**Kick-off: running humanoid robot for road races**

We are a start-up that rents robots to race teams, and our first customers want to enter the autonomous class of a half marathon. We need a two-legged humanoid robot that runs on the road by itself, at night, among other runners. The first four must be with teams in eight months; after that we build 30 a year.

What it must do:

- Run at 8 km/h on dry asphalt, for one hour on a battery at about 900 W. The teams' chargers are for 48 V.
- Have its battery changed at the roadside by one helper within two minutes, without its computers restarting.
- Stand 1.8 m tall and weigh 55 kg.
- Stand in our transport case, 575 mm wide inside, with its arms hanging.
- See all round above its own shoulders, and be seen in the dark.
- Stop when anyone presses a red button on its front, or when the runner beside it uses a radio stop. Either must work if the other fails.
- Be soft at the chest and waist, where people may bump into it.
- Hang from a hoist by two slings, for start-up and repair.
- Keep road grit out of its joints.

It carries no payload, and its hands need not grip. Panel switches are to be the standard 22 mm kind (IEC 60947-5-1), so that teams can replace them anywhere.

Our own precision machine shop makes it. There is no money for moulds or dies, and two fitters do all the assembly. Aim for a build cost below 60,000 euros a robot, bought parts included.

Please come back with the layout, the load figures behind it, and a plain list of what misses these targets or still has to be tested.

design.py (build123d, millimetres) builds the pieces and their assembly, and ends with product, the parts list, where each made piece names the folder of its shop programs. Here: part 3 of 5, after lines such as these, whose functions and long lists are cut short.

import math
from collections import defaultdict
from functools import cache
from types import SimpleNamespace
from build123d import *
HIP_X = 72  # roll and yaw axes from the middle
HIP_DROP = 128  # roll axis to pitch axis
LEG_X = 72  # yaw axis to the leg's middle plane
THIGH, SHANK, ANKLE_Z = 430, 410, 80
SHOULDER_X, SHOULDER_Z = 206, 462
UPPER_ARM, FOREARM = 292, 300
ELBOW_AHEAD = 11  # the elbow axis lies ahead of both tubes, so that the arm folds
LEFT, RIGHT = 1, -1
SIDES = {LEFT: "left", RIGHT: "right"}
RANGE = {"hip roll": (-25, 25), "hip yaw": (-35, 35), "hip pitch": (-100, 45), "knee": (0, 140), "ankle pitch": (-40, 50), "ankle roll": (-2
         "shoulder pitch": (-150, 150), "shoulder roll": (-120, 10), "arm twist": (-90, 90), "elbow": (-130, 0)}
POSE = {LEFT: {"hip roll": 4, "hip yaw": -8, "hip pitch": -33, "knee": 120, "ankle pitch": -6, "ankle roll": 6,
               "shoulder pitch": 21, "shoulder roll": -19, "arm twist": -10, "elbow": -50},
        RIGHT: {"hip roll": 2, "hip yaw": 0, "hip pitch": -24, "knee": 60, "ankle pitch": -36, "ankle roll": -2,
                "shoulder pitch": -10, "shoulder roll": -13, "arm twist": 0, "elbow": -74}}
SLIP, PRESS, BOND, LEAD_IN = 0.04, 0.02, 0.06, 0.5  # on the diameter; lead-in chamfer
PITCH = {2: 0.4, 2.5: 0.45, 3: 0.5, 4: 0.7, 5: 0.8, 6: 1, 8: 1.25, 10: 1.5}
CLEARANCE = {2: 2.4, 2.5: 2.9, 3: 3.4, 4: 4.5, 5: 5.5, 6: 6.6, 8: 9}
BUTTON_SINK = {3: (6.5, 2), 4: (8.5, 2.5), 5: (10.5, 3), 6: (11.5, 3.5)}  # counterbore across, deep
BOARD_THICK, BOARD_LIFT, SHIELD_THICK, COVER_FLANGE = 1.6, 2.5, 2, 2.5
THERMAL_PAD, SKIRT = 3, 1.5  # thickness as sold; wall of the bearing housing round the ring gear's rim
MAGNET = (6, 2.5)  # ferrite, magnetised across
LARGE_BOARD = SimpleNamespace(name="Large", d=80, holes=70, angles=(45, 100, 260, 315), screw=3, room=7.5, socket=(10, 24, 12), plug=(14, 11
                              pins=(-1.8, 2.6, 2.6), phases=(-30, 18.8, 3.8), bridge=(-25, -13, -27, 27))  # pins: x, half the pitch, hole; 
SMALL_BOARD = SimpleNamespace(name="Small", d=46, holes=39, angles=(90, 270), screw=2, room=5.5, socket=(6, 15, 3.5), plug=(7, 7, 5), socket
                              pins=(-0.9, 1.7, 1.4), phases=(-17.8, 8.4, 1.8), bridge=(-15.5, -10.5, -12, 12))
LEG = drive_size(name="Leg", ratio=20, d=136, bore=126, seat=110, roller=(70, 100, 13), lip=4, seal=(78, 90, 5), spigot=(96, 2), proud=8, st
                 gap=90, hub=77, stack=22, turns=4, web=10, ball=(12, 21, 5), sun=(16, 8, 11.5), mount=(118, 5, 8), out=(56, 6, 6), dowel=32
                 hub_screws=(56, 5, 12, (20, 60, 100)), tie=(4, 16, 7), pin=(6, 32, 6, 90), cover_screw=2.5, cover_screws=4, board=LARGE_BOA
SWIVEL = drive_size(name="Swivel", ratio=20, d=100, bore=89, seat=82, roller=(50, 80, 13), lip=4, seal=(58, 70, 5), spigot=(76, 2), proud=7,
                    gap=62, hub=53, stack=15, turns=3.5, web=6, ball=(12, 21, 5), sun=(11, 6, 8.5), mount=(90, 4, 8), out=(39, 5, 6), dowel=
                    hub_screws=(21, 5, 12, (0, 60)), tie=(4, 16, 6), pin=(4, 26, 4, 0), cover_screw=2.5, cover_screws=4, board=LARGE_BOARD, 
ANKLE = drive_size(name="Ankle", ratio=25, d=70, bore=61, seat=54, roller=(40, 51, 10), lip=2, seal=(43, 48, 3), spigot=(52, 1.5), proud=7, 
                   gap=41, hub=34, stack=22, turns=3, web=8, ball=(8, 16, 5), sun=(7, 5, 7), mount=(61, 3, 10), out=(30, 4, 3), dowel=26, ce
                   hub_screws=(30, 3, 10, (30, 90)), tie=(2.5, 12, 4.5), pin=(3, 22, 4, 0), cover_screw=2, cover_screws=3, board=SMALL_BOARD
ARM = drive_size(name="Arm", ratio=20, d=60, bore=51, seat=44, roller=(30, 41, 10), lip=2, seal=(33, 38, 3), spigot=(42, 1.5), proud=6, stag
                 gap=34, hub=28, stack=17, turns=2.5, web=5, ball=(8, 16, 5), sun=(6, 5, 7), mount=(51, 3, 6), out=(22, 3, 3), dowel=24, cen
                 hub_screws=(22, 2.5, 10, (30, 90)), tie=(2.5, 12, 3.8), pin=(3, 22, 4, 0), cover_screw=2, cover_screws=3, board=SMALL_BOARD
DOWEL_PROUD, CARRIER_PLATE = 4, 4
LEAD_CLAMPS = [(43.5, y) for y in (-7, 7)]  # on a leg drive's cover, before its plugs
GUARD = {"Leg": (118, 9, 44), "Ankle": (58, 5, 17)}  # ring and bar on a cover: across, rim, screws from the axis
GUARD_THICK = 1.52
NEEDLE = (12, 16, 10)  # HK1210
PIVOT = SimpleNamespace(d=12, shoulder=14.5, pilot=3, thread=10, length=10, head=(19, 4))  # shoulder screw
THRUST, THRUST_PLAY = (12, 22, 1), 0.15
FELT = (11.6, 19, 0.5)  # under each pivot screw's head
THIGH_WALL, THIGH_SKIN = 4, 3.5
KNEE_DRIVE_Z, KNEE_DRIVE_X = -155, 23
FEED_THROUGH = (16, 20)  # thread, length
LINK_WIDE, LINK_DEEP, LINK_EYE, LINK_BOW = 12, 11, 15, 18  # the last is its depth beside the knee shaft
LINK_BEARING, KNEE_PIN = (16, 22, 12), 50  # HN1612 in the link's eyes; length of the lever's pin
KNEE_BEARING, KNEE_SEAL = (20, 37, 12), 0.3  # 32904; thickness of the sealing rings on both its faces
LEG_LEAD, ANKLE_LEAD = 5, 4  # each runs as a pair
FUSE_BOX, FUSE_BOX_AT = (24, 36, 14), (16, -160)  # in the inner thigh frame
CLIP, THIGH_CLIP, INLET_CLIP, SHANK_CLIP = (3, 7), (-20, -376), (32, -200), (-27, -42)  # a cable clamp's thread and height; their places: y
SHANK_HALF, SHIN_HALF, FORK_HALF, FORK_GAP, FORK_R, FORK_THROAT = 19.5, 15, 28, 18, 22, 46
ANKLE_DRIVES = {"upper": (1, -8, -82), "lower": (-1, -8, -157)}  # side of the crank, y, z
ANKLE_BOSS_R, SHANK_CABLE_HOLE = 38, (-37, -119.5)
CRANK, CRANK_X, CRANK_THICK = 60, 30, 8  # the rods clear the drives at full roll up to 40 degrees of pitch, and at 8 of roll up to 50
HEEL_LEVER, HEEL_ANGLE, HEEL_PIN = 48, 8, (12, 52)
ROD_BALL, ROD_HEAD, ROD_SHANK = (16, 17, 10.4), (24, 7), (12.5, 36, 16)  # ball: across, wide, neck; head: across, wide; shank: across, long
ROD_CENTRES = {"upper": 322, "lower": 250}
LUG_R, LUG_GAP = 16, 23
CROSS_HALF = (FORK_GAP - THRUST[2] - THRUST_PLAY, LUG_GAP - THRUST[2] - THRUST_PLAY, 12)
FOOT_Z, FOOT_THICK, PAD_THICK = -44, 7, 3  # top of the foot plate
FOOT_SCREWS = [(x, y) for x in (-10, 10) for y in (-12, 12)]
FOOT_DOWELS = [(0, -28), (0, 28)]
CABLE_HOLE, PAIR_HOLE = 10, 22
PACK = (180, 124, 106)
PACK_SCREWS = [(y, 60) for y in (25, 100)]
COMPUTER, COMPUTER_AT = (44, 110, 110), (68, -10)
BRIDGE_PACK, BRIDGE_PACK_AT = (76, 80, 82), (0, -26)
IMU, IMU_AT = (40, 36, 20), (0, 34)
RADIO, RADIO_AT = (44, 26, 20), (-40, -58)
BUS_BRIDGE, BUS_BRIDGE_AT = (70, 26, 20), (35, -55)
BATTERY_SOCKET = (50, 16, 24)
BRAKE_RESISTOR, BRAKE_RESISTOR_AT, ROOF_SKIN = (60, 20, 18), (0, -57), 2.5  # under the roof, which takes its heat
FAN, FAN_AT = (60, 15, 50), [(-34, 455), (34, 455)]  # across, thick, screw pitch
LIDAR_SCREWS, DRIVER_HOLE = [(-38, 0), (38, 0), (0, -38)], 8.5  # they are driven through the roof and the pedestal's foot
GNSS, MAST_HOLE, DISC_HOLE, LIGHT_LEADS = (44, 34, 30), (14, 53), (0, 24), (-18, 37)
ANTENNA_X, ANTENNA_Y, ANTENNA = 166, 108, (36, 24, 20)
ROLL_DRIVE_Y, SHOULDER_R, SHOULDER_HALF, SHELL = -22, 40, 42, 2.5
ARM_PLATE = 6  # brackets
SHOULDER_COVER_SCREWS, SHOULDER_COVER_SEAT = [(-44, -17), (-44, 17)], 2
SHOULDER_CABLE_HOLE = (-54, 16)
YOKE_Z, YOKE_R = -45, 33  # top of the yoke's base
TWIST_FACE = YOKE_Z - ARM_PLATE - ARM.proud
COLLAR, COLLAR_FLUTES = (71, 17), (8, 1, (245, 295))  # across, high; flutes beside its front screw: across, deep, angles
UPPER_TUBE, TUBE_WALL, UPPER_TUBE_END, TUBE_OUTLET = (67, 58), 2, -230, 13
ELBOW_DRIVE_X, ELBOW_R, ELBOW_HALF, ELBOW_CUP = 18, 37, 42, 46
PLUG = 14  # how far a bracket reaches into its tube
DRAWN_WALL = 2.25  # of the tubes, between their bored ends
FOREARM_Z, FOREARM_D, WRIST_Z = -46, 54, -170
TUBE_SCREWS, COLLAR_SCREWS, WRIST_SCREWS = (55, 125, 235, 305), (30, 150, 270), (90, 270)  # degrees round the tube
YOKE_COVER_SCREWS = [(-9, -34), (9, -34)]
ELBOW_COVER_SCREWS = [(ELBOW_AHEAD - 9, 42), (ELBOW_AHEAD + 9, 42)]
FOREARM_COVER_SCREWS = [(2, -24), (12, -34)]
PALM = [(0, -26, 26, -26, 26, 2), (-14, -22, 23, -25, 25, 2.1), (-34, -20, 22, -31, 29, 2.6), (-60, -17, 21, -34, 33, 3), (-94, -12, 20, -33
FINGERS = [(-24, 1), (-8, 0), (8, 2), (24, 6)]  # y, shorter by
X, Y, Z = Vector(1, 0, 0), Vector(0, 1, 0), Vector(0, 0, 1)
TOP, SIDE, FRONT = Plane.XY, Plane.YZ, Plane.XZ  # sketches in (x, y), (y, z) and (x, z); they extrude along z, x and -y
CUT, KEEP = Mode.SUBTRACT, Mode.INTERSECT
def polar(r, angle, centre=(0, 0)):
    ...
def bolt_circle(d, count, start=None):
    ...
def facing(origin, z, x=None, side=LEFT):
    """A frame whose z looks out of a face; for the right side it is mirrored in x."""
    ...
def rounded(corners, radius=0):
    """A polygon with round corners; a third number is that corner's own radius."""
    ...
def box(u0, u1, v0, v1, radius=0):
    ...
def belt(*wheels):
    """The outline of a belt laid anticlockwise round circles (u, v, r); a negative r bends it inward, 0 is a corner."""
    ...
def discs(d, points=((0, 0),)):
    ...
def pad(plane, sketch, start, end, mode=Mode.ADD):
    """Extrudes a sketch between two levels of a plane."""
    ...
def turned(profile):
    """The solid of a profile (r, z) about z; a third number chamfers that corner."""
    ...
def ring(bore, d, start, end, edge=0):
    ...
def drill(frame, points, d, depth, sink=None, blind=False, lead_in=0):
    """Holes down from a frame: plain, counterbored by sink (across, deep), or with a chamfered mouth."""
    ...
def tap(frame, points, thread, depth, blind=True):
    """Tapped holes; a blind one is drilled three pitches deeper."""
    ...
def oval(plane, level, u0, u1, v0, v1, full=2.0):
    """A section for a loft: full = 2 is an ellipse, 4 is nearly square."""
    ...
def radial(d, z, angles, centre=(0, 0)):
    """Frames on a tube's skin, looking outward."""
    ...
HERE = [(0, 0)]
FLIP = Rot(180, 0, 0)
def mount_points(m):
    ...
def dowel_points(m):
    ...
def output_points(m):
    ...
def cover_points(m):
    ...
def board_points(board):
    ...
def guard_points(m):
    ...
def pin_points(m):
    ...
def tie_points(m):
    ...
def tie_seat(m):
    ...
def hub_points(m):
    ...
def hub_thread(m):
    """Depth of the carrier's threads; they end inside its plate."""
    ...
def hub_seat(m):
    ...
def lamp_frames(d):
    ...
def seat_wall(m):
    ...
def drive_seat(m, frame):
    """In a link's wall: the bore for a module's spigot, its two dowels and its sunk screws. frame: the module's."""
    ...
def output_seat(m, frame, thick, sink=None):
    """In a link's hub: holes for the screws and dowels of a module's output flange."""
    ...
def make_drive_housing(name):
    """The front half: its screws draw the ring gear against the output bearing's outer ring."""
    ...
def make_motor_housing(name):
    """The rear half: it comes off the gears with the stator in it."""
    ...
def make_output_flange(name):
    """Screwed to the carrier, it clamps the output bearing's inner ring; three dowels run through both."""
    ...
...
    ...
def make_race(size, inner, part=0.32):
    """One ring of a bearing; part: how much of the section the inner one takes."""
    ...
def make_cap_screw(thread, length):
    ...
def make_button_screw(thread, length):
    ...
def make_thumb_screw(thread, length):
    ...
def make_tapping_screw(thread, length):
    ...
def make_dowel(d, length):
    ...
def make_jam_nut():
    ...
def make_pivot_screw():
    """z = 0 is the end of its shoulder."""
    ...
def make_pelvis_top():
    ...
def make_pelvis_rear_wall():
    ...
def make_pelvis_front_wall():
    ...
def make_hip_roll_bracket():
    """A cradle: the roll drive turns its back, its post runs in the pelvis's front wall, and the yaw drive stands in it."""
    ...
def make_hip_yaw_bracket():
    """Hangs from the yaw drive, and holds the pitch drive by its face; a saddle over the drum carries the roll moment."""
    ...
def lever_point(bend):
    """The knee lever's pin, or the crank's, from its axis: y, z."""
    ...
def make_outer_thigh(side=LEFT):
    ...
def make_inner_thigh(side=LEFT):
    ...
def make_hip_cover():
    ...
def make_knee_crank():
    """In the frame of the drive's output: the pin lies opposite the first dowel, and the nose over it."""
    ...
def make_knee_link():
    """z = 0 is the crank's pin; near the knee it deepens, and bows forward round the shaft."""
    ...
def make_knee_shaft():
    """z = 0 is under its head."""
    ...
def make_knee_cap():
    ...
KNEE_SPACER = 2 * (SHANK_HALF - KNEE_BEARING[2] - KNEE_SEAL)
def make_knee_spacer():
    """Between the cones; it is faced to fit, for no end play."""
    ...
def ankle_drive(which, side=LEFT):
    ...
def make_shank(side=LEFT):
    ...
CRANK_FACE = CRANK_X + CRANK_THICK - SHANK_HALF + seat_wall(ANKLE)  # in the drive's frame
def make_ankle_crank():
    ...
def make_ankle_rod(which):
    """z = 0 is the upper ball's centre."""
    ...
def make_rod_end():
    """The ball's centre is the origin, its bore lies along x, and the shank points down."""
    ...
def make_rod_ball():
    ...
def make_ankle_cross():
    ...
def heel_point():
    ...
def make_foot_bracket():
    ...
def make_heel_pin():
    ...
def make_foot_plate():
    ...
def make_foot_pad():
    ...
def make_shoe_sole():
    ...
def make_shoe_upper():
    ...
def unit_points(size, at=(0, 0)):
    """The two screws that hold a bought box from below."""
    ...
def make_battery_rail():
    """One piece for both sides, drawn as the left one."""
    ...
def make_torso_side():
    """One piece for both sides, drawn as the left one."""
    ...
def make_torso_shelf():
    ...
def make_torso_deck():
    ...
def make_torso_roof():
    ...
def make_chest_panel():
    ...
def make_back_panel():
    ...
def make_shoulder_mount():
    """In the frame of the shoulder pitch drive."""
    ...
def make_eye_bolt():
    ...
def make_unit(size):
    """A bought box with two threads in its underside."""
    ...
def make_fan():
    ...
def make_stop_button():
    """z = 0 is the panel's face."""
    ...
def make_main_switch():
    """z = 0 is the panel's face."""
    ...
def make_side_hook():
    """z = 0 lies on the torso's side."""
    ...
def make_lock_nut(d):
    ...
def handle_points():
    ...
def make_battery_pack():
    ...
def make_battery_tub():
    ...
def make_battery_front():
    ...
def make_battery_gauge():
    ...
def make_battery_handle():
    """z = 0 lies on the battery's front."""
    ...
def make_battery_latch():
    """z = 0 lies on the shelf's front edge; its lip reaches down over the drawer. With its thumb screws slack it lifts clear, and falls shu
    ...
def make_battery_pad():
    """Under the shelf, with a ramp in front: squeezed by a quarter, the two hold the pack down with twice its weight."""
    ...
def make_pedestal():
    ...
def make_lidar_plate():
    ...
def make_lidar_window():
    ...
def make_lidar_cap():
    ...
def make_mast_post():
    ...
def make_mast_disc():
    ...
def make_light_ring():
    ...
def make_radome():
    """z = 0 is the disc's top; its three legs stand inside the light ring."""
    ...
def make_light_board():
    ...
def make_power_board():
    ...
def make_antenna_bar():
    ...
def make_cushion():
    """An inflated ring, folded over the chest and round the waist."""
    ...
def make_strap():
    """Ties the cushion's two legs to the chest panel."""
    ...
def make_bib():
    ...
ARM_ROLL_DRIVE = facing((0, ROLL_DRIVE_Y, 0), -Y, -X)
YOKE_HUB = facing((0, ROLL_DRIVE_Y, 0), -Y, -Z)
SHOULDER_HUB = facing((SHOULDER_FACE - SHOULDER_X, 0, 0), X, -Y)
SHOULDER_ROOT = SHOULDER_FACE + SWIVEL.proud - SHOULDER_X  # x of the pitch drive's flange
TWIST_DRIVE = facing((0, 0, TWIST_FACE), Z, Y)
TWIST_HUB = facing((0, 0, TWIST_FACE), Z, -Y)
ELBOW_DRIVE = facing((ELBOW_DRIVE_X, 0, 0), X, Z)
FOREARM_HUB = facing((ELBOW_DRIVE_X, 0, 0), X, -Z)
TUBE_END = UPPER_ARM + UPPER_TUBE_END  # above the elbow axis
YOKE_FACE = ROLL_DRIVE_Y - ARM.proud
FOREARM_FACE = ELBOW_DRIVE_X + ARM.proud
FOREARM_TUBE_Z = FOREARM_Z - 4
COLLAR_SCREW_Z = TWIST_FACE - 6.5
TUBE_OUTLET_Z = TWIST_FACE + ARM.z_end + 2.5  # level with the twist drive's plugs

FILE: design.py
@cache
def make_shoulder_bracket():
    front, hub, r = ROLL_DRIVE_Y - seat_wall(ARM), 26, ARM.d / 2
    with BuildPart() as bracket:
        pad(SIDE, belt((front, hub, 0), (front, -hub, 0), (0, 0, hub)), SHOULDER_ROOT, SHOULDER_ROOT + 7)
        pad(FRONT, belt((SHOULDER_ROOT + 7, hub, 0), (SHOULDER_ROOT + 7, -hub, 0), (-44, -61, -40), (0, 0, r), (-44, 61, -40)), -ROLL_DRIVE_Y, -front)
        output_seat(SWIVEL, SHOULDER_HUB, 7)
        drive_seat(ARM, ARM_ROLL_DRIVE)
        drill(facing((0, front, 0), -Y), SHOULDER_COVER_SCREWS, CLEARANCE[3], seat_wall(ARM))
    return bracket.part


def shoulder_skin(less=0):
    """The neck from the torso, flowing into the barrel round the roll drive."""
    rows = [(SHOULDER_ROOT - less, 42), (SHOULDER_ROOT + 14, 41.5), (-38, 38.6), (-20, 38.2), (0, 38.6)]
    with BuildPart() as skin:
        loft([oval(SIDE, x, less - r, r - less, less - r + 1, r - less - 1, 2.3) for x, r in rows])
        pad(FRONT, discs(2 * (SHOULDER_R - less)), less - SHOULDER_HALF, SHOULDER_HALF)
        fillet(skin.edges().filter_by(GeomType.CIRCLE).sort_by(Axis.Y)[-1], 2.3 - 0.5 * less)
    return skin.part


@cache
def make_shoulder_cover(half):
    """The front or the back shell; two screws from behind draw both onto the bracket."""
    web = (ROLL_DRIVE_Y - seat_wall(ARM), ROLL_DRIVE_Y)
    with BuildPart() as cover:
        add(shoulder_skin())
        add(shoulder_skin(SHELL), mode=CUT)
        pad(FRONT, belt((0, 0, SHOULDER_R + 0.7), (-32, 40, 0), (0, 0, SHOULDER_R + 0.7), (-32, -40, 0), (0, -50, 0)), -web[0], 60, CUT)  # room for the yoke's cover
        pad(FRONT, box(-100, 100, -60, 60), 0, -60 if half == "front" else 60, CUT)
        if half == "front":
            with BuildPart(mode=Mode.PRIVATE) as posts:
                pad(FRONT, discs(6.4, SHOULDER_COVER_SCREWS), -web[0], 45)
                add(shoulder_skin(SHELL / 2), mode=KEEP)
            add(posts.part)
            drill(facing((0, web[0], 0), Y), SHOULDER_COVER_SCREWS, 2.3, 6.5)
        else:
            with BuildPart(mode=Mode.PRIVATE) as posts:
                pad(FRONT, discs(10.5, SHOULDER_COVER_SCREWS), -web[1], -45)
                add(shoulder_skin(SHELL / 2), mode=KEEP)
            add(posts.part)
            drill(facing((0, 50, 0), Y), SHOULDER_COVER_SCREWS, CLEARANCE[3], 50 - web[1], sink=(7, 50 - web[1] - SHOULDER_COVER_SEAT))
            pad(TOP, discs(14, [SHOULDER_CABLE_HOLE]), -60, 60, CUT)  # the cable's way in, for either side
    return cover.part


@cache
def make_shoulder_yoke():
    front, base = YOKE_FACE - ARM_PLATE, YOKE_Z - ARM_PLATE
    with BuildPart() as yoke:
        pad(TOP, belt((-17, front, 0), (17, front, 0), (0, 0, YOKE_R)), base, YOKE_Z)
        pad(FRONT, belt((-17, YOKE_Z, 0), (17, YOKE_Z, 0), (0, 0, 17)), -YOKE_FACE, -front)
        output_seat(ARM, YOKE_HUB, ARM_PLATE)
        output_seat(ARM, TWIST_HUB, ARM_PLATE)
        tap(facing((0, front, 0), -Y), YOKE_COVER_SCREWS, 3, ARM_PLATE, blind=False)
    return yoke.part


@cache
def make_yoke_cover(side=LEFT):
    """The shoulder's round front, and the cheek that leads its outside into the arm."""
    seam, front = YOKE_FACE + 0.5, YOKE_FACE - ARM_PLATE
    with BuildPart() as cover:
        pad(FRONT, belt((0, 0, SHOULDER_R), (-22, YOKE_Z, 0), (22, YOKE_Z, 0)), -seam, SHOULDER_HALF)
        fillet([e for e in cover.faces().sort_by(Axis.Y)[0].edges() if e.center().Z > YOKE_Z + 1], 5)
        with BuildPart(mode=Mode.PRIVATE) as cheek:
            loft([oval(TOP, z, -r, r, -deep, deep, full) for z, r, deep, full in ((YOKE_Z, YOKE_R, YOKE_R, 2), (-30, 38, 36, 2.5), (-8, 42.5, 38, 3.4))])
            pad(FRONT, box(17.5, 60, YOKE_Z, 0), -60, 1 - seam, KEEP)
            pad(FRONT, discs(2 * SHOULDER_R + 1.4), -60, -seam, CUT)
            pad(FRONT, box(0, 60, -20, 0), -60, 60, CUT)
        add(cheek.part)
        pad(FRONT, discs(2 * (SHOULDER_R - SHELL - 2)), -seam, SHOULDER_HALF - SHELL, CUT)
        pad(FRONT, discs(9, YOKE_COVER_SCREWS), -front, SHOULDER_HALF - 1)
        pad(FRONT, box(-17.4, 17.4, YOKE_Z, -20), -seam, -front, CUT)
        drill(facing((0, -SHOULDER_HALF - 1, 0), -Y), YOKE_COVER_SCREWS, CLEARANCE[3], SHOULDER_HALF + 1 + front, sink=(6.5, SHOULDER_HALF + front - 2))
        if side == RIGHT:
            mirror(about=SIDE, mode=Mode.REPLACE)
    return cover.part


@cache
def make_arm_collar():
    r, top, bore = COLLAR[0] / 2, TWIST_FACE + seat_wall(ARM), (UPPER_TUBE[0] + SLIP) / 2
    with BuildPart() as collar:
        add(turned([(ARM.spigot[0] / 2, top), (r, top, 1), (r, top - COLLAR[1], LEAD_IN), (bore, top - COLLAR[1], 0.3), (bore, TWIST_FACE), (ARM.spigot[0] / 2, TWIST_FACE)]))
        drive_seat(ARM, TWIST_DRIVE)
        across, deep, angles = COLLAR_FLUTES
        pad(TOP, discs(across, [polar(r + across / 2 - deep, a) for a in angles]), top - COLLAR[1], top, CUT)
        for frame in radial(COLLAR[0], COLLAR_SCREW_Z, COLLAR_SCREWS):
            drill(frame, HERE, CLEARANCE[3], 3)
    return collar.part


@cache
def make_upper_arm_tube():
    (wide, narrow), bore, drive = [d / 2 for d in UPPER_TUBE], ARM.d / 2 + 0.4, TWIST_FACE + ARM.z_end
    straight = UPPER_TUBE_END + PLUG + 6
    with BuildPart() as tube:
        add(turned([(bore, TWIST_FACE, 0.3), (wide, TWIST_FACE, LEAD_IN), (wide, drive + 10), (narrow, straight), (narrow, UPPER_TUBE_END, 0.3),
                    (narrow - TUBE_WALL, UPPER_TUBE_END, 0.3), (narrow - TUBE_WALL, straight - 5), (narrow - DRAWN_WALL, straight - 4),
                    (narrow - DRAWN_WALL, straight + 34), (bore, drive + 6)]))
        for frame in radial(2 * wide, COLLAR_SCREW_Z, COLLAR_SCREWS):
            tap(frame, HERE, 3, 4, blind=False)
        for frame in radial(2 * narrow, UPPER_TUBE_END + PLUG / 2, TUBE_SCREWS):
            drill(frame, HERE, CLEARANCE[3], 3)
        drill(radial(2 * wide, TUBE_OUTLET_Z, [90])[0], HERE, TUBE_OUTLET, 6)
    return tube.part


def elbow_ring(more=0):
    near, far, top = ELBOW_AHEAD - 16 - more, ELBOW_AHEAD + 16 + more, TUBE_END - 12
    return belt((0, 0, ARM.d / 2 + more), (far, top - 10, 0), (far, top, 0), (near, top, 0), (near, top - 10, 0))


@cache
def make_elbow_bracket():
    """A plug in the upper arm, and the ring that holds the elbow drive."""
    axis, r, outer = [(0, ELBOW_AHEAD)], UPPER_TUBE[1] / 2, ELBOW_DRIVE_X + seat_wall(ARM)
    low = TUBE_END - 12
    with BuildPart() as bracket:
        pad(TOP, discs(2 * (r - TUBE_WALL) - SLIP, axis), TUBE_END, TUBE_END + PLUG)
        pad(TOP, discs(2 * r, axis), low, TUBE_END)
        pad(SIDE, elbow_ring(), ELBOW_DRIVE_X, outer)
        pad(TOP, discs(38, axis), low, TUBE_END + PLUG, CUT)
        drive_seat(ARM, ELBOW_DRIVE)
        tap(facing((outer, 0, 0), X), ELBOW_COVER_SCREWS, 3, seat_wall(ARM), blind=False)
        for frame in radial(2 * (r - TUBE_WALL), TUBE_END + PLUG / 2, TUBE_SCREWS, axis[0]):
            tap(frame, HERE, 3, 12, blind=False)
    return bracket.part


@cache
def make_elbow_cover():
    """A cup over the elbow drive, whose neck flows up into the arm."""
    top, r, seam = TUBE_END - 12, UPPER_TUBE[1] / 2, FOREARM_FACE - 0.5
    rows = [(top, -r, r, ELBOW_AHEAD - r, ELBOW_AHEAD + r, 2), (38, -r - 5, r + 1, ELBOW_AHEAD - r + 1.5, ELBOW_AHEAD + r - 0.5, 2.3), (20, 4 - ELBOW_CUP, r + 2, -20, 37, 3), (4, 3 - ELBOW_CUP, r + 2, -20, 35, 3)]
    with BuildPart() as cover:
        pad(SIDE, discs(2 * ELBOW_R), -ELBOW_CUP, seam)
        fillet(cover.edges().filter_by(GeomType.CIRCLE).sort_by(Axis.X)[0], 5)
        loft([oval(TOP, *row) for row in rows])
        pad(SIDE, box(-60, 60, -60, 60), seam, 60, CUT)
        pad(SIDE, discs(2 * (ELBOW_R - SHELL)), SHELL - ELBOW_CUP, seam, CUT)
        pad(SIDE, elbow_ring(0.4), ELBOW_DRIVE_X, seam, CUT)
        pad(FRONT, rounded([(3.5 - ELBOW_CUP, 20), (3.5 - ELBOW_CUP, 30), (-29, 39.5), (-15, top), (4, top), (4, 20)]), -6.5, -15.5, CUT)  # the cable's way
        pad(FRONT, box(3.5 - ELBOW_CUP, -20, 20, 34), 0, -6.5, CUT)
        drill(facing((-50, 0, 0), -X), [(y, -z) for y, z in ELBOW_COVER_SCREWS], CLEARANCE[3], 50 + ELBOW_DRIVE_X, sink=(6.2, 50 + ELBOW_DRIVE_X - 5))
    return cover.part


@cache
def make_forearm_bracket():
    axis, r, outer = [(0, ELBOW_AHEAD)], FOREARM_D / 2, FOREARM_FACE + ARM_PLATE
    with BuildPart() as bracket:
        pad(TOP, belt((0, ELBOW_AHEAD, r), (outer, ELBOW_AHEAD - 12, 0), (outer, ELBOW_AHEAD + 12, 0)), FOREARM_TUBE_Z, FOREARM_Z)
        pad(TOP, discs(2 * (r - TUBE_WALL) - SLIP, axis), FOREARM_TUBE_Z - PLUG, FOREARM_TUBE_Z)
        pad(SIDE, belt((ELBOW_AHEAD - 12, FOREARM_Z, 0), (ELBOW_AHEAD + 12, FOREARM_Z, 0), (0, 0, 17)), FOREARM_FACE, outer)
        pad(TOP, discs(30, axis), FOREARM_TUBE_Z - PLUG, FOREARM_Z, CUT)
        output_seat(ARM, FOREARM_HUB, ARM_PLATE)
        tap(facing((outer, 0, 0), X), FOREARM_COVER_SCREWS, 3, ARM_PLATE, blind=False)
        for frame in radial(2 * (r - TUBE_WALL), FOREARM_TUBE_Z - PLUG / 2, TUBE_SCREWS, axis[0]):
            tap(frame, HERE, 3, 11, blind=False)
    return bracket.part


@cache
def make_forearm_cover():
    """The elbow's round side, and the cuff that leads from it into the forearm."""
    r, outer, seam = FOREARM_D / 2, FOREARM_FACE + ARM_PLATE, FOREARM_FACE + 0.2
    rows = [(FOREARM_Z + 0.3, -r, 34, ELBOW_AHEAD - r, ELBOW_AHEAD + r, 2.1), (-36, -33, 38, -14.5, 38, 2.6), (-20, -39, 40, -13, 38.5, 3.2)]
    with BuildPart() as cover:
        pad(SIDE, discs(2 * ELBOW_R), seam, ELBOW_HALF)
        fillet(cover.edges().filter_by(GeomType.CIRCLE).sort_by(Axis.X)[-1], 5)
        loft([oval(TOP, *row) for row in rows])
        pad(SIDE, discs(2 * ELBOW_R + 1.4), -60, seam, CUT)
        pad(SIDE, discs(2 * (ELBOW_R - SHELL - 2)), seam, ELBOW_HALF - SHELL, CUT)
        pad(SIDE, discs(9, FOREARM_COVER_SCREWS), outer, ELBOW_HALF - 2)
        pad(SIDE, belt((ELBOW_AHEAD - 13.5, FOREARM_Z - 0.1, 0), (ELBOW_AHEAD + 13.5, FOREARM_Z - 0.1, 0), (0, 0, 17.5)), -60, outer, CUT)
        drill(facing((ELBOW_HALF + 1, 0, 0), X), FOREARM_COVER_SCREWS, CLEARANCE[3], ELBOW_HALF + 1 - outer, sink=(6.5, ELBOW_HALF - outer - 2))
    return cover.part


@cache
def make_forearm_tube():
    r, top, seat = FOREARM_D / 2, FOREARM_TUBE_Z, PLUG + 1
    with BuildPart() as tube:
        add(turned([(r - TUBE_WALL, top, 0.3), (r, top, 0.3), (r, WRIST_Z, 0.3), (r - TUBE_WALL, WRIST_Z, 0.3), (r - TUBE_WALL, WRIST_Z + seat),
                    (r - DRAWN_WALL, WRIST_Z + seat + 1), (r - DRAWN_WALL, top - seat - 1), (r - TUBE_WALL, top - seat)]))
        for frame in radial(FOREARM_D, FOREARM_TUBE_Z - PLUG / 2, TUBE_SCREWS) + radial(FOREARM_D, WRIST_Z + PLUG / 2, WRIST_SCREWS):
            drill(frame, HERE, CLEARANCE[3], 3)
    return tube.part


def digit(joints, r):
    """A curled finger through its joints, from the side."""
    with BuildSketch() as sketch:
        with BuildLine():
            FilletPolyline(*joints, radius=r + 2)
            offset(amount=r)
        make_face()
    return sketch.sketch

@cache
def make_fist(side=LEFT):
    """z = 0 is the wrist; the fingers curl toward the body."""
    tip = -FOREARM - WRIST_Z
    with BuildPart() as fist:
        loft([oval(TOP, *row) for row in PALM])
        add(ring(0, FOREARM_D - 2 * TUBE_WALL - 0.4, -1, PLUG, 1))
        fingers = [(FRONT.offset(-y), [(7, -80), (9, tip + 8 + less), (-17, tip + 8 + less), (-17, -90)]) for y, less in FINGERS]
        thumb = (Plane((0, -22, 0), x_dir=(0.8, 0.6, 0), z_dir=(0.6, -0.8, 0)), [(2, -26), (-22, -50), (-24, -86)])
        for plane, joints in fingers + [thumb]:
            with BuildPart(mode=Mode.PRIVATE) as finger:
                pad(plane, digit(joints, 8), -7.6, 7.6)
                fillet([e for f in finger.faces().filter_by(plane) for e in f.edges()], 5)
            add(finger.part)
        pad(TOP, box(-10, 13, -16, 16, 8), -74, PLUG, CUT)
        for frame in radial(FOREARM_D - 2 * TUBE_WALL, PLUG / 2, WRIST_SCREWS):
            drill(frame, HERE, 2.3, 13)
        if side == RIGHT:
            mirror(about=SIDE, mode=Mode.REPLACE)
    return fist.part


# ================================================================ materials and bought parts
ALU, HARD_ALU, SHEET_ALU, STEEL = "aluminium 6061-T6", "aluminium 7075-T6", "aluminium 5052-H32", "alloy steel 42CrMo4"
WHITE, BLACK, BRIGHT = "#e9eae6 paint", "#17181a anodised aluminium", "aluminium"
PIECES = {}  # name: what product says of it
SHAPES = {}  # name: the function that builds it, and its arguments


def made(name, material, finish, shape, *args, **more):
    PIECES[name] = {"folder": name.lower().replace(" ", "_"), "material": material, "finish": finish, **more}
    SHAPES[name] = shape, args


def bought(name, what, shape, *args, **more):
    PIECES[name] = {"bought": what, **more}
    SHAPES[name] = shape, args
    return name


def thread(frame, points, d, depth, male=False, pitch=None):
    return [{"male": male, "d": d, "pitch": pitch or PITCH[d], "from": spot(frame, (*p, 0)), "to": spot(frame, (*p, -depth))} for p in points]


def spot(frame, point=(0, 0, 0)):
    return [round(v, 4) for v in (frame * Pos(*point)).position]


def aim(frame, way):
    return [round(v, 6) for v in (frame * Pos(*way)).position - frame.position]


def cap_screw(d, length):
    return bought(f"Cap screw M{d}x{length} with thread lock", f"ISO4762 M{d}x{length}", make_cap_screw, d, length, finish="blackened steel")


def button_screw(d, length):
    return bought(f"Button screw M{d}x{length} with thread lock", f"ISO7380 M{d}x{length}", make_button_screw, d, length)


def tapping_screw(length):
    return bought(f"Tapping screw 2.9x{length}", f"TAPPING 2.9x{length}", make_tapping_screw, 2.9, length)


def dowel(d, length):
    return bought(f"Dowel {d}x{length}", f"hardened dowel pin DIN 6325, {d} x {length}", make_dowel, d, length, material="steel", finish="steel")


def pair_width(d):
    return round(2 * d + 0.2, 1)


def cable_clamp(lead):
    d = pair_width(lead)
    return bought(f"Cable clamp {d} with thread lock", f"snap-in cable clamp for two leads of {lead} mm, steel stud M3", make_cable_clamp, d, finish="black plastic", grams=2,
                  threads=thread(Location(), HERE, CLIP[0], THIGH_SKIN, male=True))


def socket_piece(board, keys):
    return bought(f"{board.name} socket" + f" {keys}" * (keys != "AA"), f"keyed twin socket, power {board.amps} A and two signals, keys {keys}", make_socket, board.name, keys,
                  material="PA6", finish="black plastic", grams=round(board.amps / 9))


def plug_piece(board, key):
    return bought(f"{board.name} plug" + f" {key}" * (key != "A"), f"keyed plug with catch, power {board.amps} A and two signals, key {key}", make_plug, board.name, key,
                  material="PA6", finish="black plastic", grams=round(board.amps / 15))


def bearing(code, size):
    return [bought(f"Bearing {code} {part} ring", f"BEARING {code}", make_race, size, part == "inner") for part in ("outer", "inner")]


def drive_parts(m, crossed_roller, stator, rotor, gears, ring_grams):
    n, (rated, peak) = f"{m.name} drive", m.torque
    made(f"{n} housing", HARD_ALU, BLACK, make_drive_housing, m.name)
    made(f"{n} motor housing", HARD_ALU, BLACK, make_motor_housing, m.name)
    made(f"{n} output flange", HARD_ALU, BRIGHT, make_output_flange, m.name)
    made(f"{n} rotor shaft", HARD_ALU, BRIGHT, make_rotor_shaft, m.name)
    made(f"{n} end shield", ALU, BRIGHT, make_end_shield, m.name)
    made(f"{n} cover", ALU, BLACK, make_drive_cover, m.name)
    motor = f"frameless brushless motor {m.bore} x {m.stack}, 48 V, {rated / m.ratio / 0.9:.1f} N m rated, {peak / m.ratio / 0.9:.1f} N m peak, with thermistor"
    bought(f"{n} stator", motor, make_stator, m.name, material="copper", finish="copper", grams=stator)
    bought(f"{n} rotor", motor, make_rotor, m.name, material="steel", finish="nickel", grams=rotor)
    reducer = f"two-stage planetary reducer {m.ratio}:1, flanged case of {m.seat} mm, {peak} N m peak, output with pilot holes for dowels"
    bought(f"{n} ring gear", reducer, make_ring_gear, m.name, material="steel", finish="blackened steel", grams=gears[0])
    bought(f"{n} planet carrier", reducer, make_planet_carrier, m.name, material="steel", finish="steel", grams=gears[1],
           threads=thread(Pos(0, 0, m.z_hub), hub_points(m), m.hub_screws[1], hub_thread(m)))
    bought(f"{n} sun gear", reducer, make_sun_gear, m.name, material="steel", finish="steel", grams=gears[2])
    for part in ("outer", "inner"):
        bought(f"{n} output bearing {part} ring", "crossed roller bearing %s, %d x %d x %d" % (crossed_roller, *m.roller), make_race, m.roller, part == "inner", 0.48,
               material="bearing steel", finish="steel", grams=ring_grams // 2)
    bought(f"{n} lip seal", "shaft seal %d x %d x %d NBR" % m.seal, make_ring, *m.seal, material="rubber NBR", finish="black rubber", grams=round(m.seal[1] ** 2 / 800))


drive_parts(LEG, "RB7013", 720, 210, (270, 300, 15), 350)
drive_parts(SWIVEL, "RB5013", 270, 85, (110, 150, 7), 270)
drive_parts(ANKLE, "RAU4005, matched pair", 175, 55, (55, 66, 3), 64)
drive_parts(ARM, "RAU3005, matched pair", 100, 32, (36, 40, 2), 52)
for size in (LARGE_BOARD, SMALL_BOARD):
    made(f"{size.name} driver board with encoder", "FR4", "green", make_driver_board, size.name)
    bought(f"{size.name} thermal pad", f"silicone thermal pad {THERMAL_PAD} mm, 6 W/mK", make_thermal_pad, size.name, material="silicone", finish="#8a93a0 plastic", grams=round(size.amps / 12))
bought("Light pipe", "press-in light pipe for a hole of 4", make_lamp, material="PC", finish="#2ee65a plastic", grams=0.1)
for name in GUARD:
    made(f"{name} drive guard", SHEET_ALU, BRIGHT, make_drive_guard, name)
bought("Feed-through socket", "keyed feed-through socket M16x1.5, power 60 A and CAN", make_feed_through, material="PA6", finish="black plastic", grams=14,
       threads=thread(Location(), HERE, FEED_THROUGH[0], 9, male=True, pitch=1.5))
bought("Feed-through nut", "lock nut M16x1.5", make_lock_nut, FEED_THROUGH[0], grams=2, finish="black plastic", threads=thread(Pos(0, 0, 5), HERE, FEED_THROUGH[0], 5, pitch=1.5))
bought("Encoder magnet", "MAGNET 6x2.5", make_ring, 0, *MAGNET)
made("Hip drive heat cap", ALU, BRIGHT, make_heat_cap)

made("Pelvis top", HARD_ALU, BLACK, make_pelvis_top)
made("Pelvis rear wall", HARD_ALU, BLACK, make_pelvis_rear_wall)
made("Pelvis front wall", HARD_ALU, BLACK, make_pelvis_front_wall)
made("Hip roll bracket", HARD_ALU, BLACK, make_hip_roll_bracket)
made("Hip yaw bracket", HARD_ALU, BLACK, make_hip_yaw_bracket)
for side, hand in SIDES.items():
    made(f"Outer thigh frame {hand}", HARD_ALU, WHITE, make_outer_thigh, side)
    made(f"Inner thigh frame {hand}", HARD_ALU, WHITE, make_inner_thigh, side)
    made(f"Shank {hand}", HARD_ALU, WHITE, make_shank, side)
    made(f"Yoke cover {hand}", "PA12", WHITE, make_yoke_cover, side)
    made(f"Fist {hand}", "PA12", "#131416 plastic", make_fist, side)
made("Hip cover", SHEET_ALU, WHITE, make_hip_cover)
made("Knee crank", STEEL, "blackened steel", make_knee_crank)
made("Knee link", STEEL, "blackened steel", make_knee_link)
made("Knee shaft", STEEL, "blackened steel", make_knee_shaft)
made("Knee shaft cap", HARD_ALU, BRIGHT, make_knee_cap)
made("Knee bearing spacer", HARD_ALU, BRIGHT, make_knee_spacer)
made("Ankle crank", HARD_ALU, BRIGHT, make_ankle_crank)
for which in ANKLE_DRIVES:
    made(f"Ankle rod {which}", "titanium grade 2", "titanium", make_ankle_rod, which)
made("Ankle cross", STEEL, "blackened steel", make_ankle_cross)
made("Foot bracket", HARD_ALU, BLACK, make_foot_bracket)
made("Heel pin", STEEL, "blackened steel", make_heel_pin)
made("Foot plate", HARD_ALU, BLACK, make_foot_plate)
made("Foot pad", "rubber NR", "black rubber", make_foot_pad)
bought("Shoe sole", "running shoe midsole, size 46", make_shoe_sole, material="foam", finish="#efefea plastic", grams=190)
bought("Shoe upper", "knitted running shoe upper, size 46", make_shoe_upper, material="fabric", finish="#141414 fabric", grams=70)
bought("Needle bearing", "drawn cup needle bearing HK1210, 12 x 16 x 10", make_ring, NEEDLE[0] + SLIP, *NEEDLE[1:], material="bearing steel", finish="steel", grams=5)
bought("Knee link bearing", "full-complement drawn cup needle bearing HN1612, 16 x 22 x 12", make_ring, LINK_BEARING[0] + SLIP, *LINK_BEARING[1:], material="bearing steel", finish="steel", grams=14)
bought("Knee lever pin", "hardened and ground dowel pin DIN 6325, 16 x 50", make_dowel, LINK_BEARING[0], KNEE_PIN, material="bearing steel", finish="steel")
bought("Crank pin washer", "extra large washer ISO 7094, M6", make_ring, 6.6, 22, 2, material="steel", finish="zinc steel", grams=5)
for face, across, grams in (("outer", KNEE_BEARING[1] - 1, 1.6), ("inner", KNEE_BEARING[1] - 6.4, 1)):
    bought(f"Knee sealing ring {face}", f"Nilos sealing ring for the {face} face of a 32904", make_ring, KNEE_BEARING[0] + 0.1, across, KNEE_SEAL, material="steel", finish="zinc steel", grams=grams)
bought("Felt ring", "greased felt ring for a shaft of 12, 19 x 0.5", make_ring, *FELT, material="felt", finish="#4a4a48 fabric", grams=0.1)
for part in ("outer", "inner"):
    bought(f"Knee bearing {part} ring", "tapered roller bearing 32904, 20 x 37 x 12", make_race, KNEE_BEARING, part == "inner", 0.48, material="bearing steel", finish="steel", grams=28)
bought("Thrust washer", "PTFE-faced thrust washer 12 x 22 x 1", make_ring, THRUST[0] + 0.2, *THRUST[1:], material="bronze", finish="bronze", grams=2)
bought("Pivot screw with thread lock", "hardened low-head shoulder screw 12 x 14.5, M10 x 10", make_pivot_screw, material="steel", finish="steel", grams=26,
       threads=thread(Location(), HERE, PIVOT.thread, PIVOT.length, male=True))
bought("Rod end", "rod end M8 female, wide-angle ball 8", make_rod_end, material="steel", finish="steel", grams=28, threads=thread(Pos(0, 0, -ROD_SHANK[1]) * FLIP, HERE, 8, ROD_SHANK[2]))
bought("Rod end ball", "rod end M8 female, wide-angle ball 8", make_rod_ball, material="steel", finish="chrome", grams=11)
bought("Jam nut", "ISO4035 M8", make_jam_nut)

made("Battery rail", ALU, WHITE, make_battery_rail)
made("Torso side", ALU, WHITE, make_torso_side)
made("Torso shelf", ALU, BRIGHT, make_torso_shelf)
made("Torso deck", ALU, BRIGHT, make_torso_deck)
made("Torso roof", ALU, WHITE, make_torso_roof)
made("Chest panel", SHEET_ALU, WHITE, make_chest_panel)
made("Back panel", SHEET_ALU, WHITE, make_back_panel)
made("Shoulder mount", ALU, BLACK, make_shoulder_mount)
made("Battery tub", SHEET_ALU, BRIGHT, make_battery_tub)
made("Battery front", ALU, WHITE, make_battery_front)
made("Battery handle", "PA12", "#131416 plastic", make_battery_handle)
made("Battery latch", ALU, "#7d8388 anodised aluminium", make_battery_latch)
made("Battery pad", "foam", "black rubber", make_battery_pad)
bought("Latch thumb screw", "knurled thumb screw M4 x 12, head 12, with nylon patch", make_thumb_screw, 4, 12, material="steel", finish="zinc steel", grams=7,
       threads=thread(Location(), HERE, 4, 12, male=True))
made("Side hook", "PA12", "#7d8388 plastic", make_side_hook)
made("Power board", "FR4", "green", make_power_board)
made("Mast pedestal", ALU, BLACK, make_pedestal)
made("Lidar plate", ALU, BLACK, make_lidar_plate)
made("Mast post", "stainless steel 303", "#2a2b2e paint", make_mast_post)
made("Mast disc", ALU, BLACK, make_mast_disc)
made("Light ring", "resin", "#3f7dff plastic", make_light_ring)
made("Radome", "PA12", "#0d1440 paint", make_radome)
made("Light board", "FR4", "green", make_light_board)
made("Antenna bar", ALU, BLACK, make_antenna_bar)
for name, what, size, grams, colour in (
        ("Computer", "embedded computer 275 TOPS, 9 to 60 V, 60 W, with heat sink", COMPUTER, 620, "#2b2d30 paint"),
        ("Bridging battery", "lithium back-up pack 36 V 3 Ah with protection board, on/off input, thermistor, charger for 48 V and cut-off timer", BRIDGE_PACK, 680, "#2560b0 plastic"),
        ("Inertial unit", "inertial measurement unit, 9 axes, 12 V", IMU, 60, "#d06a1c paint"),
        ("Radio stop receiver", "radio emergency stop receiver, 12 V, two safety contacts, reset by hand", RADIO, 45, "#d9b418 plastic"),
        ("Bus bridge", "EtherCAT to 2 x CAN FD bridge with three analogue inputs, 12 V", BUS_BRIDGE, 70, "#2b2d30 paint"),
        ("Brake resistor", "aluminium-housed resistor 4R7, 50 W, 700 W for a second", BRAKE_RESISTOR, 40, "#b8923a anodised aluminium"),
        ("Ankle fuse box", "sealed two-way fuse holder with two mini blade fuses 15 A 58 V", FUSE_BOX, 18, "black plastic"),
        ("Battery socket", "keyed blade battery socket, 120 A", BATTERY_SOCKET, 40, "black plastic"),
        ("Satellite antenna", "RTK satellite receiver with helix antenna, 12 V", GNSS, 45, "#d8d8d0 plastic"),
        ("Radio antenna", "radio antenna 2.4 and 5 GHz, screw mount", ANTENNA, 30, "black plastic")):
    bought(name, what, make_unit, size, grams=grams, finish=colour, threads=thread(FLIP, unit_points(size), 4, 9))
bought("Battery pack", "lithium pack 13S4P 21700, 48 V 20 Ah, 120 A, with protection board, on/off input, precharge, thermistor and blade plug", make_battery_pack, grams=4050, finish="#2560b0 plastic",
       threads=thread(facing((0, 0, 0), -Y), handle_points(), 5, 12) + [t for s in SIDES for t in thread(facing((PACK[0] / 2, 0, 0), X, side=s), [(y, s * z) for y, z in PACK_SCREWS], 4, 9)])
bought("Battery gauge", "battery gauge with green bar, 48 V", make_battery_gauge, grams=8, finish="#17a03c plastic")
bought("Fan", "fan 60 x 15, 12 V 2 W", make_fan, grams=40, finish="black plastic", threads=thread(FLIP, bolt_circle(FAN[2] * math.sqrt(2), 4), 4, FAN[1]))
bought("Emergency stop button", "emergency stop button 22 mm, latching, two break contacts", make_stop_button, grams=45, finish="#d0201a plastic",
       threads=thread(Location(), HERE, 22, 10, male=True, pitch=1))
bought("Main switch", "selector switch 22 mm, on and off, two poles", make_main_switch, grams=30, finish="black plastic", threads=thread(Location(), HERE, 22, 10, male=True, pitch=1))
bought("Stop button nut", "lock nut M22x1", make_lock_nut, 22, grams=4, finish="black plastic", threads=thread(Pos(0, 0, 5), HERE, 22, 5, pitch=1))
bought("Lifting eye", "eye bolt M6", make_eye_bolt, material="steel", grams=22, finish="blackened steel", threads=thread(Location(), HERE, 6, 11, male=True))
bought("Lidar window", "spinning lidar, 16 lines, 12 V 9 W", make_lidar_window, grams=420, finish="#101216 plastic", threads=thread(FLIP, [(x, -y) for x, y in LIDAR_SCREWS], 4, 8))
bought("Lidar cap", "spinning lidar, 16 lines, 12 V 9 W", make_lidar_cap, grams=280, finish="aluminium")
bought("Cushion", "inflatable ring of 0.3 mm soft film", make_cushion, material="TPU", grams=260, finish="#1b8fd0 plastic")
bought("Cushion strap", "webbing band 20 mm", make_strap, material="fabric", flexible=True, grams=20, finish="#a6d024 fabric")
bought("Race bib", "race bib, coated card", make_bib, material="card", grams=12, finish="#2b4a9b paint")

made("Shoulder bracket", HARD_ALU, BRIGHT, make_shoulder_bracket)
made("Shoulder cover front", "PA12", WHITE, make_shoulder_cover, "front")
made("Shoulder cover back", "PA12", WHITE, make_shoulder_cover, "back")
made("Shoulder yoke", HARD_ALU, WHITE, make_shoulder_yoke)
made("Arm collar", ALU, BRIGHT, make_arm_collar)
made("Upper arm tube", ALU, WHITE, make_upper_arm_tube)
made("Elbow bracket", HARD_ALU, WHITE, make_elbow_bracket)
made("Elbow cover", "PA12", WHITE, make_elbow_cover)
made("Forearm bracket", HARD_ALU, WHITE, make_forearm_bracket)
made("Forearm cover", "PA12", WHITE, make_forearm_cover)
made("Forearm tube", ALU, WHITE, make_forearm_tube)


# ================================================================ the skeleton in its stride
def stance_height():
    """Of the roll axis, with the right sole flat on the road."""
    p = POSE[RIGHT]
    ankle = Rot(0, -p["hip roll"], 0) * Pos(-LEG_X, 0, -HIP_DROP) * Rot(p["hip pitch"], 0, 0) * Pos(0, 0, -THIGH) * Rot(p["knee"], 0, 0) * Pos(0, 0, -SHANK)
    return ANKLE_Z - ankle.position.Z


FRAME = {"torso": Pos(0, 0, stance_height())}  # of each body
JOINTS, LOOPS, COUPLES, DRIVEN, JOINS = [], [], [], [], []


def hinge(name, on, moves, origin, axis, angle=0, span=None):
    base = FRAME[on] * Pos(*origin)
    FRAME[moves] = base * Rot(*(axis * angle))
    JOINTS.append({"name": name, "type": "hinge", "on": on, "moves": moves, "at": spot(base), "axis": aim(base, axis)})
    if span:
        JOINTS[-1]["range"] = [end - angle for end in span]


for side, hand in SIDES.items():
    for axis_name, on, moves, origin, axis in (
            ("hip roll", "torso", "hip cradle", (side * HIP_X, 0, 0), side * Y),
            ("hip yaw", "hip cradle", "hip", (0, 0, 0), side * Z),
            ("hip pitch", "hip", "thigh", (side * LEG_X, 0, -HIP_DROP), X),
            ("knee", "thigh", "shank", (0, 0, -THIGH), X),
            ("ankle pitch", "shank", "ankle cross", (0, 0, -SHANK), X),
            ("ankle roll", "ankle cross", "foot", (0, 0, 0), side * Y),
            ("shoulder pitch", "torso", "shoulder", (side * SHOULDER_X, 0, SHOULDER_Z), X),
            ("shoulder roll", "shoulder", "yoke", (0, 0, 0), side * Y),
            ("arm twist", "yoke", "upper arm", (0, 0, 0), side * Z),
            ("elbow", "upper arm", "forearm", (0, -ELBOW_AHEAD, -UPPER_ARM), X)):
        hinge(f"{hand} {axis_name}", on if on == "torso" else f"{hand} {on}", f"{hand} {moves}", origin, axis, POSE[side][axis_name], RANGE[axis_name])


# ================================================================ copies, in the order in which they go in
PLACES, BODIES, ORDER = defaultdict(list), defaultdict(list, torso=[]), []
UP, DOWN = Z, -Z


def copy(piece, body, place):
    PLACES[piece].append(place)
    BODIES[body].append(name := f"{piece}-{len(PLACES[piece])}")
    return name


def step(steps, copies, frame=None, way=UP, travel=60, **more):
    steps.append({"put": copies, **({"from": aim(frame, way), "travel": travel} if steps and frame else {}), **more})
    return copies


def put(steps, piece, body, place, way=UP, travel=60):
    """One copy, which comes from a direction of its own frame."""
    return step(steps, [copy(piece, body, place)], place, way, travel)[0]


def put_all(steps, piece, body, frame, points=HERE, travel=30):
    """Screws or pins, from the frame's z."""
    return step(steps, [copy(piece, body, frame * Pos(*p)) for p in points], frame, UP, travel)


def put_group(steps, name, inner, frame, way=UP, travel=100):
    steps.append({"group": name, "steps": inner})
    steps.append({"put": ["@" + name], **({"from": aim(frame, way), "travel": travel} if any("put" in s for s in steps) else {})})


def put_bearing(steps, names, outer_body, inner_body, place, way, travel=60):
    return step(steps, [copy(name, body, place) for name, body in zip(names, (outer_body, inner_body))], place, way, travel)


def join(how, first, *others):
    JOINS.extend([first, other, how] for other in others)


def stock_length(length):
    return max(l for l in (4, 5, 6, 8, 10, 12, 16, 20, 25, 30, 35, 40) if l <= length)


PLUGS = {}  # for each socket: its body, its size, and the frames of its two plugs
COVERS, MOTORS = {}, []


def plug_in(steps, name, socket, board, body, place, keys="AA"):
    """Both halves of a twin socket; at the end of a branch the second plug is blind, or holds the bus's terminator."""
    top = place * Pos(0, 0, board.socket[2])
    plugs = step(steps, [copy(plug_piece(board, key), body, top * Pos(*p)) for key, p in zip(keys, plug_points(board))], top, UP, 15)
    join("press", socket, *plugs)  # their contacts grip, and a catch keeps them in
    PLUGS[name] = body, board, [top * Pos(*p, board.plug[2] / 2) for p in plug_points(board)]


def put_bushes(steps, host, body, frame, points, d=CABLE_HOLE, length=4):
    name = bought(f"Cable bush {d}x{length}", f"split strain-relief bush for a hole of {d}", make_bush, d, length, material="PA6", finish="black plastic", grams=1)
    join("press", host, *put_all(steps, name, body, frame, points, 15))


def fit_guard(module):
    end = module.at * Pos(0, 0, module.m.z_end) * FLIP
    put(module.steps, f"{module.m.name} drive guard", module.fixed, end, UP, 20)
    put_all(module.steps, button_screw(3, 5), module.fixed, end * Pos(0, 0, GUARD_THICK), guard_points(module.m))


def drive_module(name, m, fixed, turning, at, out, joint):
    """Builds a module aside. at: its frame on the fixed body; out: the same on the turning body, x toward a dowel."""
    steps, n, rotor, board = [], f"{m.name} drive", f"{name} rotor", m.board
    ball = bearing(*{12: (6801, m.ball), 8: (688, m.ball)}[m.ball[0]])
    deep = 12 - m.z_end
    housing = put(steps, f"{n} housing", fixed, at)
    roller = put_bearing(steps, [f"{n} output bearing {part} ring" for part in ("outer", "inner")], fixed, turning, at * Pos(0, 0, m.z_roller), DOWN, 30)
    seal = put(steps, f"{n} lip seal", fixed, at * Pos(0, 0, m.spigot[1] - m.seal[2]), UP, 20)
    flange = put(steps, f"{n} output flange", turning, out, UP, 40)
    gear, carrier, sun = step(steps, [copy(f"{n} ring gear", fixed, at), copy(f"{n} planet carrier", turning, out), copy(f"{n} sun gear", rotor, at)], at, DOWN, 30)
    # The carrier's blind dowel holes come under size: on the bench they are reamed in line through its own flange, then eased to a slip fit.
    pins = put_all(steps, dowel(m.out[1], m.dowel), turning, out * Pos(0, 0, m.proud + DOWEL_PROUD - m.dowel), dowel_points(m), 40)
    put_all(steps, cap_screw(*m.hub_screws[1:3]), turning, out * Pos(0, 0, hub_seat(m)), hub_points(m), 35)
    join("press", housing, *put_all(steps, dowel(*m.pin[:2]), fixed, at * Pos(0, 0, m.pin[2] - m.pin[1]), pin_points(m), 40))
    motor = []
    can = put(motor, f"{n} motor housing", fixed, at)
    stator = put(motor, f"{n} stator", fixed, at, DOWN, deep)
    put_group(steps, f"{name} motor", motor, at, DOWN, deep)
    put_all(steps, cap_screw(*m.tie[:2]), fixed, at * Pos(0, 0, tie_seat(m)), tie_points(m), 35)
    spindle = []  # its bearings are pressed on first; it slides into the stator through a shim sleeve, and onto the sun's shank
    shaft = put(spindle, f"{n} rotor shaft", rotor, at)
    magnets = put(spindle, f"{n} rotor", rotor, at, UP, 40)
    front = put_bearing(spindle, ball, fixed, rotor, at * Pos(0, 0, m.z_web + 1), UP, 30)
    rear = put_bearing(spindle, ball, fixed, rotor, at * Pos(0, 0, m.z_back - 2), DOWN, 20)
    magnet = put(spindle, "Encoder magnet", rotor, at * Pos(0, 0, m.z_back - MAGNET[1]), DOWN, 10)
    put_group(steps, f"{name} spindle", spindle, at, DOWN, deep)
    shield = put(steps, f"{n} end shield", fixed, at, DOWN, 20)
    under = at * Pos(0, 0, m.z_board) * FLIP
    join("glue", shield, put(steps, f"{board.name} thermal pad", fixed, under, UP, 10))
    pcb = put(steps, f"{board.name} driver board with encoder", fixed, under, UP, 20)
    top = under * Pos(0, 0, BOARD_THICK)
    socket = put(steps, socket_piece(board, "AA"), fixed, top * Pos(board.socket_at, 0, 0), UP, 20)
    put_all(steps, cap_screw(board.screw, 6), fixed, top, board_points(board))
    cover = put(steps, f"{n} cover", fixed, at, DOWN, 30)
    put_all(steps, cap_screw(m.cover_screw, 10), fixed, at * Pos(0, 0, m.z_back - SHIELD_THICK - COVER_FLANGE) * FLIP, cover_points(m))
    join("press", housing, seal)  # its rubber case is oversize as sold
    join("press", housing, roller[0])
    join("glue", can, stator)
    join("press", flange, *pins)
    join("press", shaft, front[1], rear[1])
    join("glue", shaft, magnets, magnet, sun)
    join("glue", shield, rear[0])  # this ring locates the spindle; the front one floats
    if m is LEG:
        COVERS[name] = at * Pos(0, 0, m.z_end) * FLIP
        put_all(steps, cable_clamp(LEG_LEAD), fixed, COVERS[name], LEAD_CLAMPS, 15)
        for frame in lamp_frames(m.cup):
            join("press", cover, put(steps, "Light pipe", fixed, at * frame, UP, 10))
    join("solder", pcb, socket)
    plug_in(steps, name, socket, board, fixed, top * Pos(board.socket_at, 0, 0))
    MOTORS.append((m, fixed, at))
    axis = next(j for j in JOINTS if j["name"] == joint)
    FRAME[rotor] = at
    JOINTS.append({"name": rotor, "type": "hinge", "on": fixed, "moves": rotor, "at": spot(at), "axis": axis["axis"]})
    COUPLES.append({"follows": rotor, "drive": joint, "ratio": m.ratio if axis["on"] == fixed else -m.ratio, "between": [sun, carrier], "unit": True})
    return SimpleNamespace(name=f"{name} drive", steps=steps, m=m, fixed=fixed, turning=turning, at=at, out=out, motor=[stator, magnets])


def drives(joint, module, speed, factor=1, **more):
    rated, peak = (round(factor * torque) for torque in module.m.torque)
    DRIVEN.append({"joint": joint, "by": module.motor, "rated": rated, "peak": peak, "speed": speed, "brake": False, **more})


def screw_housing(steps, module):
    m = module.m
    d, under = m.mount[1], seat_wall(m) - BUTTON_SINK[m.mount[1]][1]
    put_all(steps, button_screw(d, stock_length(under + 2 * d)), module.fixed, module.at * Pos(0, 0, under), mount_points(m), 18)


def mount(steps, module, travel=100):
    """Puts a module into its seat from behind, and screws it fast."""
    put_group(steps, module.name, module.steps, module.at, DOWN, travel)
    screw_housing(steps, module)


def screw_output(steps, module, under, screw=cap_screw, travel=24):
    m = module.m
    put_all(steps, screw(m.out[1], stock_length(under + 2 * m.out[1])), module.turning, module.out * Pos(0, 0, m.proud + under), output_points(m), travel)


def pivot(steps, seat, inner_body):
    """The pivot screw of one side of a fork, and the felt ring that seals its needles; seat: the face of the inner piece."""
    put(steps, "Felt ring", inner_body, seat * Pos(0, 0, PIVOT.shoulder - PIVOT.pilot - FELT[2]), UP, 15)
    put_all(steps, "Pivot screw with thread lock", inner_body, seat * Pos(0, 0, -PIVOT.pilot), travel=40)


def needle(steps, seat, body, host):
    join("press", host, put(steps, "Needle bearing", body, seat, UP, 20))


def thrust_washer(steps, seat, body, host):
    join("glue", host, put(steps, "Thrust washer", body, seat, UP, 10))


# ---------------------------------------------------------------- legs
def ankle_linkage(side, which):
    """Works out how a crank stands, sets its frame, and gives the centres of the rod's two balls."""
    hand, (way, y, z) = SIDES[side], ANKLE_DRIVES[which]
    shank, x = FRAME[f"{hand} shank"], side * way
    low = (FRAME[f"{hand} foot"] * Pos(x * (HEEL_PIN[1] + ROD_BALL[1]) / 2, *heel_point())).position
    reach = x * (CRANK_X + CRANK_THICK + ROD_BALL[1] / 2)
    to = (shank.inverse() * Pos(*low)).position - Vector(reach, y, z)
    flat = math.hypot(to.Y, to.Z)
    angle = math.degrees(math.atan2(to.Z, to.Y) + math.acos((CRANK ** 2 + to.length ** 2 - ROD_CENTRES[which] ** 2) / (2 * CRANK * flat)))
    hinge(f"{hand} {which} ankle crank", f"{hand} shank", f"{hand} {which} ankle crank", (0, y, z), X, angle)
    return (FRAME[f"{hand} {which} ankle crank"] * Pos(reach, CRANK, 0)).position, low


def build_foot(side):
    hand, steps = SIDES[side], []
    body, f = f"{hand} foot", FRAME[f"{hand} foot"]
    plate = put(steps, "Foot plate", body, f)
    upper = put(steps, "Shoe upper", body, f, UP, 60)
    bracket_steps = []
    bracket = put(bracket_steps, "Foot bracket", body, f)
    for way in (-1, 1):
        needle(bracket_steps, f * facing((0, way * LUG_GAP, 0), way * Y), body, bracket)
    join("press", bracket, *put_all(bracket_steps, dowel(5, 16), body, f * Pos(0, 0, FOOT_Z + 11) * FLIP, FOOT_DOWELS))
    cross_body, c, cross_steps = f"{hand} ankle cross", FRAME[f"{hand} ankle cross"], []
    cross = put(cross_steps, "Ankle cross", cross_body, c)
    for way, half in ((X, CROSS_HALF[0]), (-X, CROSS_HALF[0]), (Y, CROSS_HALF[1]), (-Y, CROSS_HALF[1])):
        thrust_washer(cross_steps, c * facing(way * half, way), cross_body, cross)
    put_group(bracket_steps, f"{hand} cross", cross_steps, c, UP, 50)
    for way in (-1, 1):
        pivot(bracket_steps, c * facing((0, way * CROSS_HALF[1], 0), way * Y), cross_body)
    join("press", bracket, put(bracket_steps, "Heel pin", body, f * facing((0, *heel_point()), X), UP, 60))
    put_group(steps, f"{hand} ankle", bracket_steps, f, UP, 60)
    under = f * Pos(0, 0, FOOT_Z - FOOT_THICK) * FLIP
    cushion = put(steps, "Foot pad", body, f * Pos(0, 0, FOOT_Z - FOOT_THICK - PAD_THICK), DOWN, 30)
    sole = put(steps, "Shoe sole", body, f, DOWN, 70)
    put_all(steps, button_screw(5, 16), body, under * Pos(0, 0, -BUTTON_SINK[5][1]), FOOT_SCREWS, 50)
    join("glue", cushion, plate, sole)
    join("glue", sole, upper)
    return steps

def build_shank(side):
    hand, steps = SIDES[side], []
    body, s, thigh = f"{hand} shank", FRAME[f"{hand} shank"], f"{hand} thigh"
    shank = put(steps, f"Shank {hand}", body, s)
    for way in (-1, 1):
        needle(steps, s * facing((FORK_GAP, 0, -SHANK), X, side=way), body, shank)
        put_bushes(steps, shank, body, s * facing((SHANK_HALF, *SHANK_CABLE_HOLE), X, side=way), HERE)
    put(steps, cable_clamp(ANKLE_LEAD), body, s * facing((SHANK_HALF, *SHANK_CLIP), X, Z, side), UP, 15)
    rods = []
    for which, (way, y, z) in ANKLE_DRIVES.items():
        top, low = ankle_linkage(side, which)
        crank = f"{hand} {which} ankle crank"
        out = FRAME[crank] * facing((way * (SHANK_HALF - seat_wall(ANKLE)), 0, 0), way * X, Y, side)
        module = drive_module(f"{hand} {which} ankle", ANKLE, body, crank, s * ankle_drive(which, side), out, crank)
        axis, other = ("pitch", "roll") if which == "upper" else ("roll", "pitch")
        lever = HEEL_LEVER if axis == "pitch" else (HEEL_PIN[1] + ROD_BALL[1]) / 2
        # Both motors work both axes, together for pitch and opposed for roll; the figures hold with the foot square
        drives(f"{hand} ankle {axis}", module, 1150, 2 * lever / CRANK, **{"with": f"{hand} ankle {other}"})
        fit_guard(module)
        mount(steps, module)
        put(steps, "Ankle crank", crank, out, UP, 30)
        screw_output(steps, module, 13.5, travel=30)
        rods.append((which, crank, out, top, low, side * way))
    put_group(steps, f"{hand} foot", build_foot(side), s, DOWN, 120)
    for way in (-1, 1):
        pivot(steps, FRAME[f"{hand} ankle cross"] * facing((CROSS_HALF[0], 0, 0), X, side=way), f"{hand} ankle cross")
    for which, crank, out, top, low, x in rods:
        name, foot, rod_steps, length = f"{hand} {which} ankle rod", f"{hand} foot", [], ROD_CENTRES[which]
        along, across = (top - low).normalized(), Vector(aim(s, X))
        r = FRAME[name] = Plane(top, x_dir=across - along * across.dot(along), z_dir=along).location
        seats = [(crank, out * Pos(CRANK, 0, CRANK_FACE), 25), (foot, FRAME[foot] * facing((HEEL_PIN[1] / 2, *heel_point()), X, side=x), 30)]
        put(rod_steps, f"Ankle rod {which}", name, r)
        for end, (on, seat, _) in zip((r, r * Pos(0, 0, -length) * FLIP), seats):
            put(rod_steps, "Jam nut", name, end * Pos(0, 0, -ROD_SHANK[1] - 4), UP, 30)
            step(rod_steps, [copy("Rod end", name, end), copy("Rod end ball", on, seat * Pos(0, 0, ROD_BALL[1] / 2))], end, UP, 30)
        put_group(steps, name, rod_steps, s, x * X, 60)
        for on, seat, screw in seats:
            put_all(steps, button_screw(8, screw), on, seat * Pos(0, 0, ROD_BALL[1]), travel=40)
        JOINTS.append({"name": name, "type": "ball", "on": crank, "moves": name, "at": list(top), "axis": list(along), "range": {"tilt": [-60, 60], "lean": [-60, 60], "turn": [-10, 10]}})
        LOOPS.append({"between": [name, foot], "type": "ball", "at": list(low)})
    for way in (-1, 1):  # back to back, each between two sealing rings
        seat = s * facing((KNEE_SPACER / 2 + KNEE_SEAL, 0, 0), X, side=way)
        put(steps, "Knee sealing ring inner", thigh, seat * Pos(0, 0, -KNEE_SEAL), UP, 40)
        join("press", shank, put_bearing(steps, ("Knee bearing outer ring", "Knee bearing inner ring"), body, thigh, seat, UP, 40)[0])
        put(steps, "Knee sealing ring outer", thigh, seat * Pos(0, 0, KNEE_BEARING[2]), UP, 20)
        if way < 0:
            put(steps, "Knee bearing spacer", thigh, s * facing((-KNEE_SPACER / 2, 0, 0), X), UP, 50)
    link, link_steps = f"{hand} knee link", []
    bar = put(link_steps, "Knee link", link, FRAME[link])
    for z in (0, -THIGH - KNEE_DRIVE_Z):
        join("press", bar, put(link_steps, "Knee link bearing", link, FRAME[link] * facing((-LINK_WIDE / 2, 0, z), X), UP, 20))
    put_group(steps, link, link_steps, s, Y * -0.3 + Z, 80)
    join("press", shank, put(steps, "Knee lever pin", body, s * facing((-KNEE_PIN / 2, *lever_point(0)), X), UP, 60))
    return steps
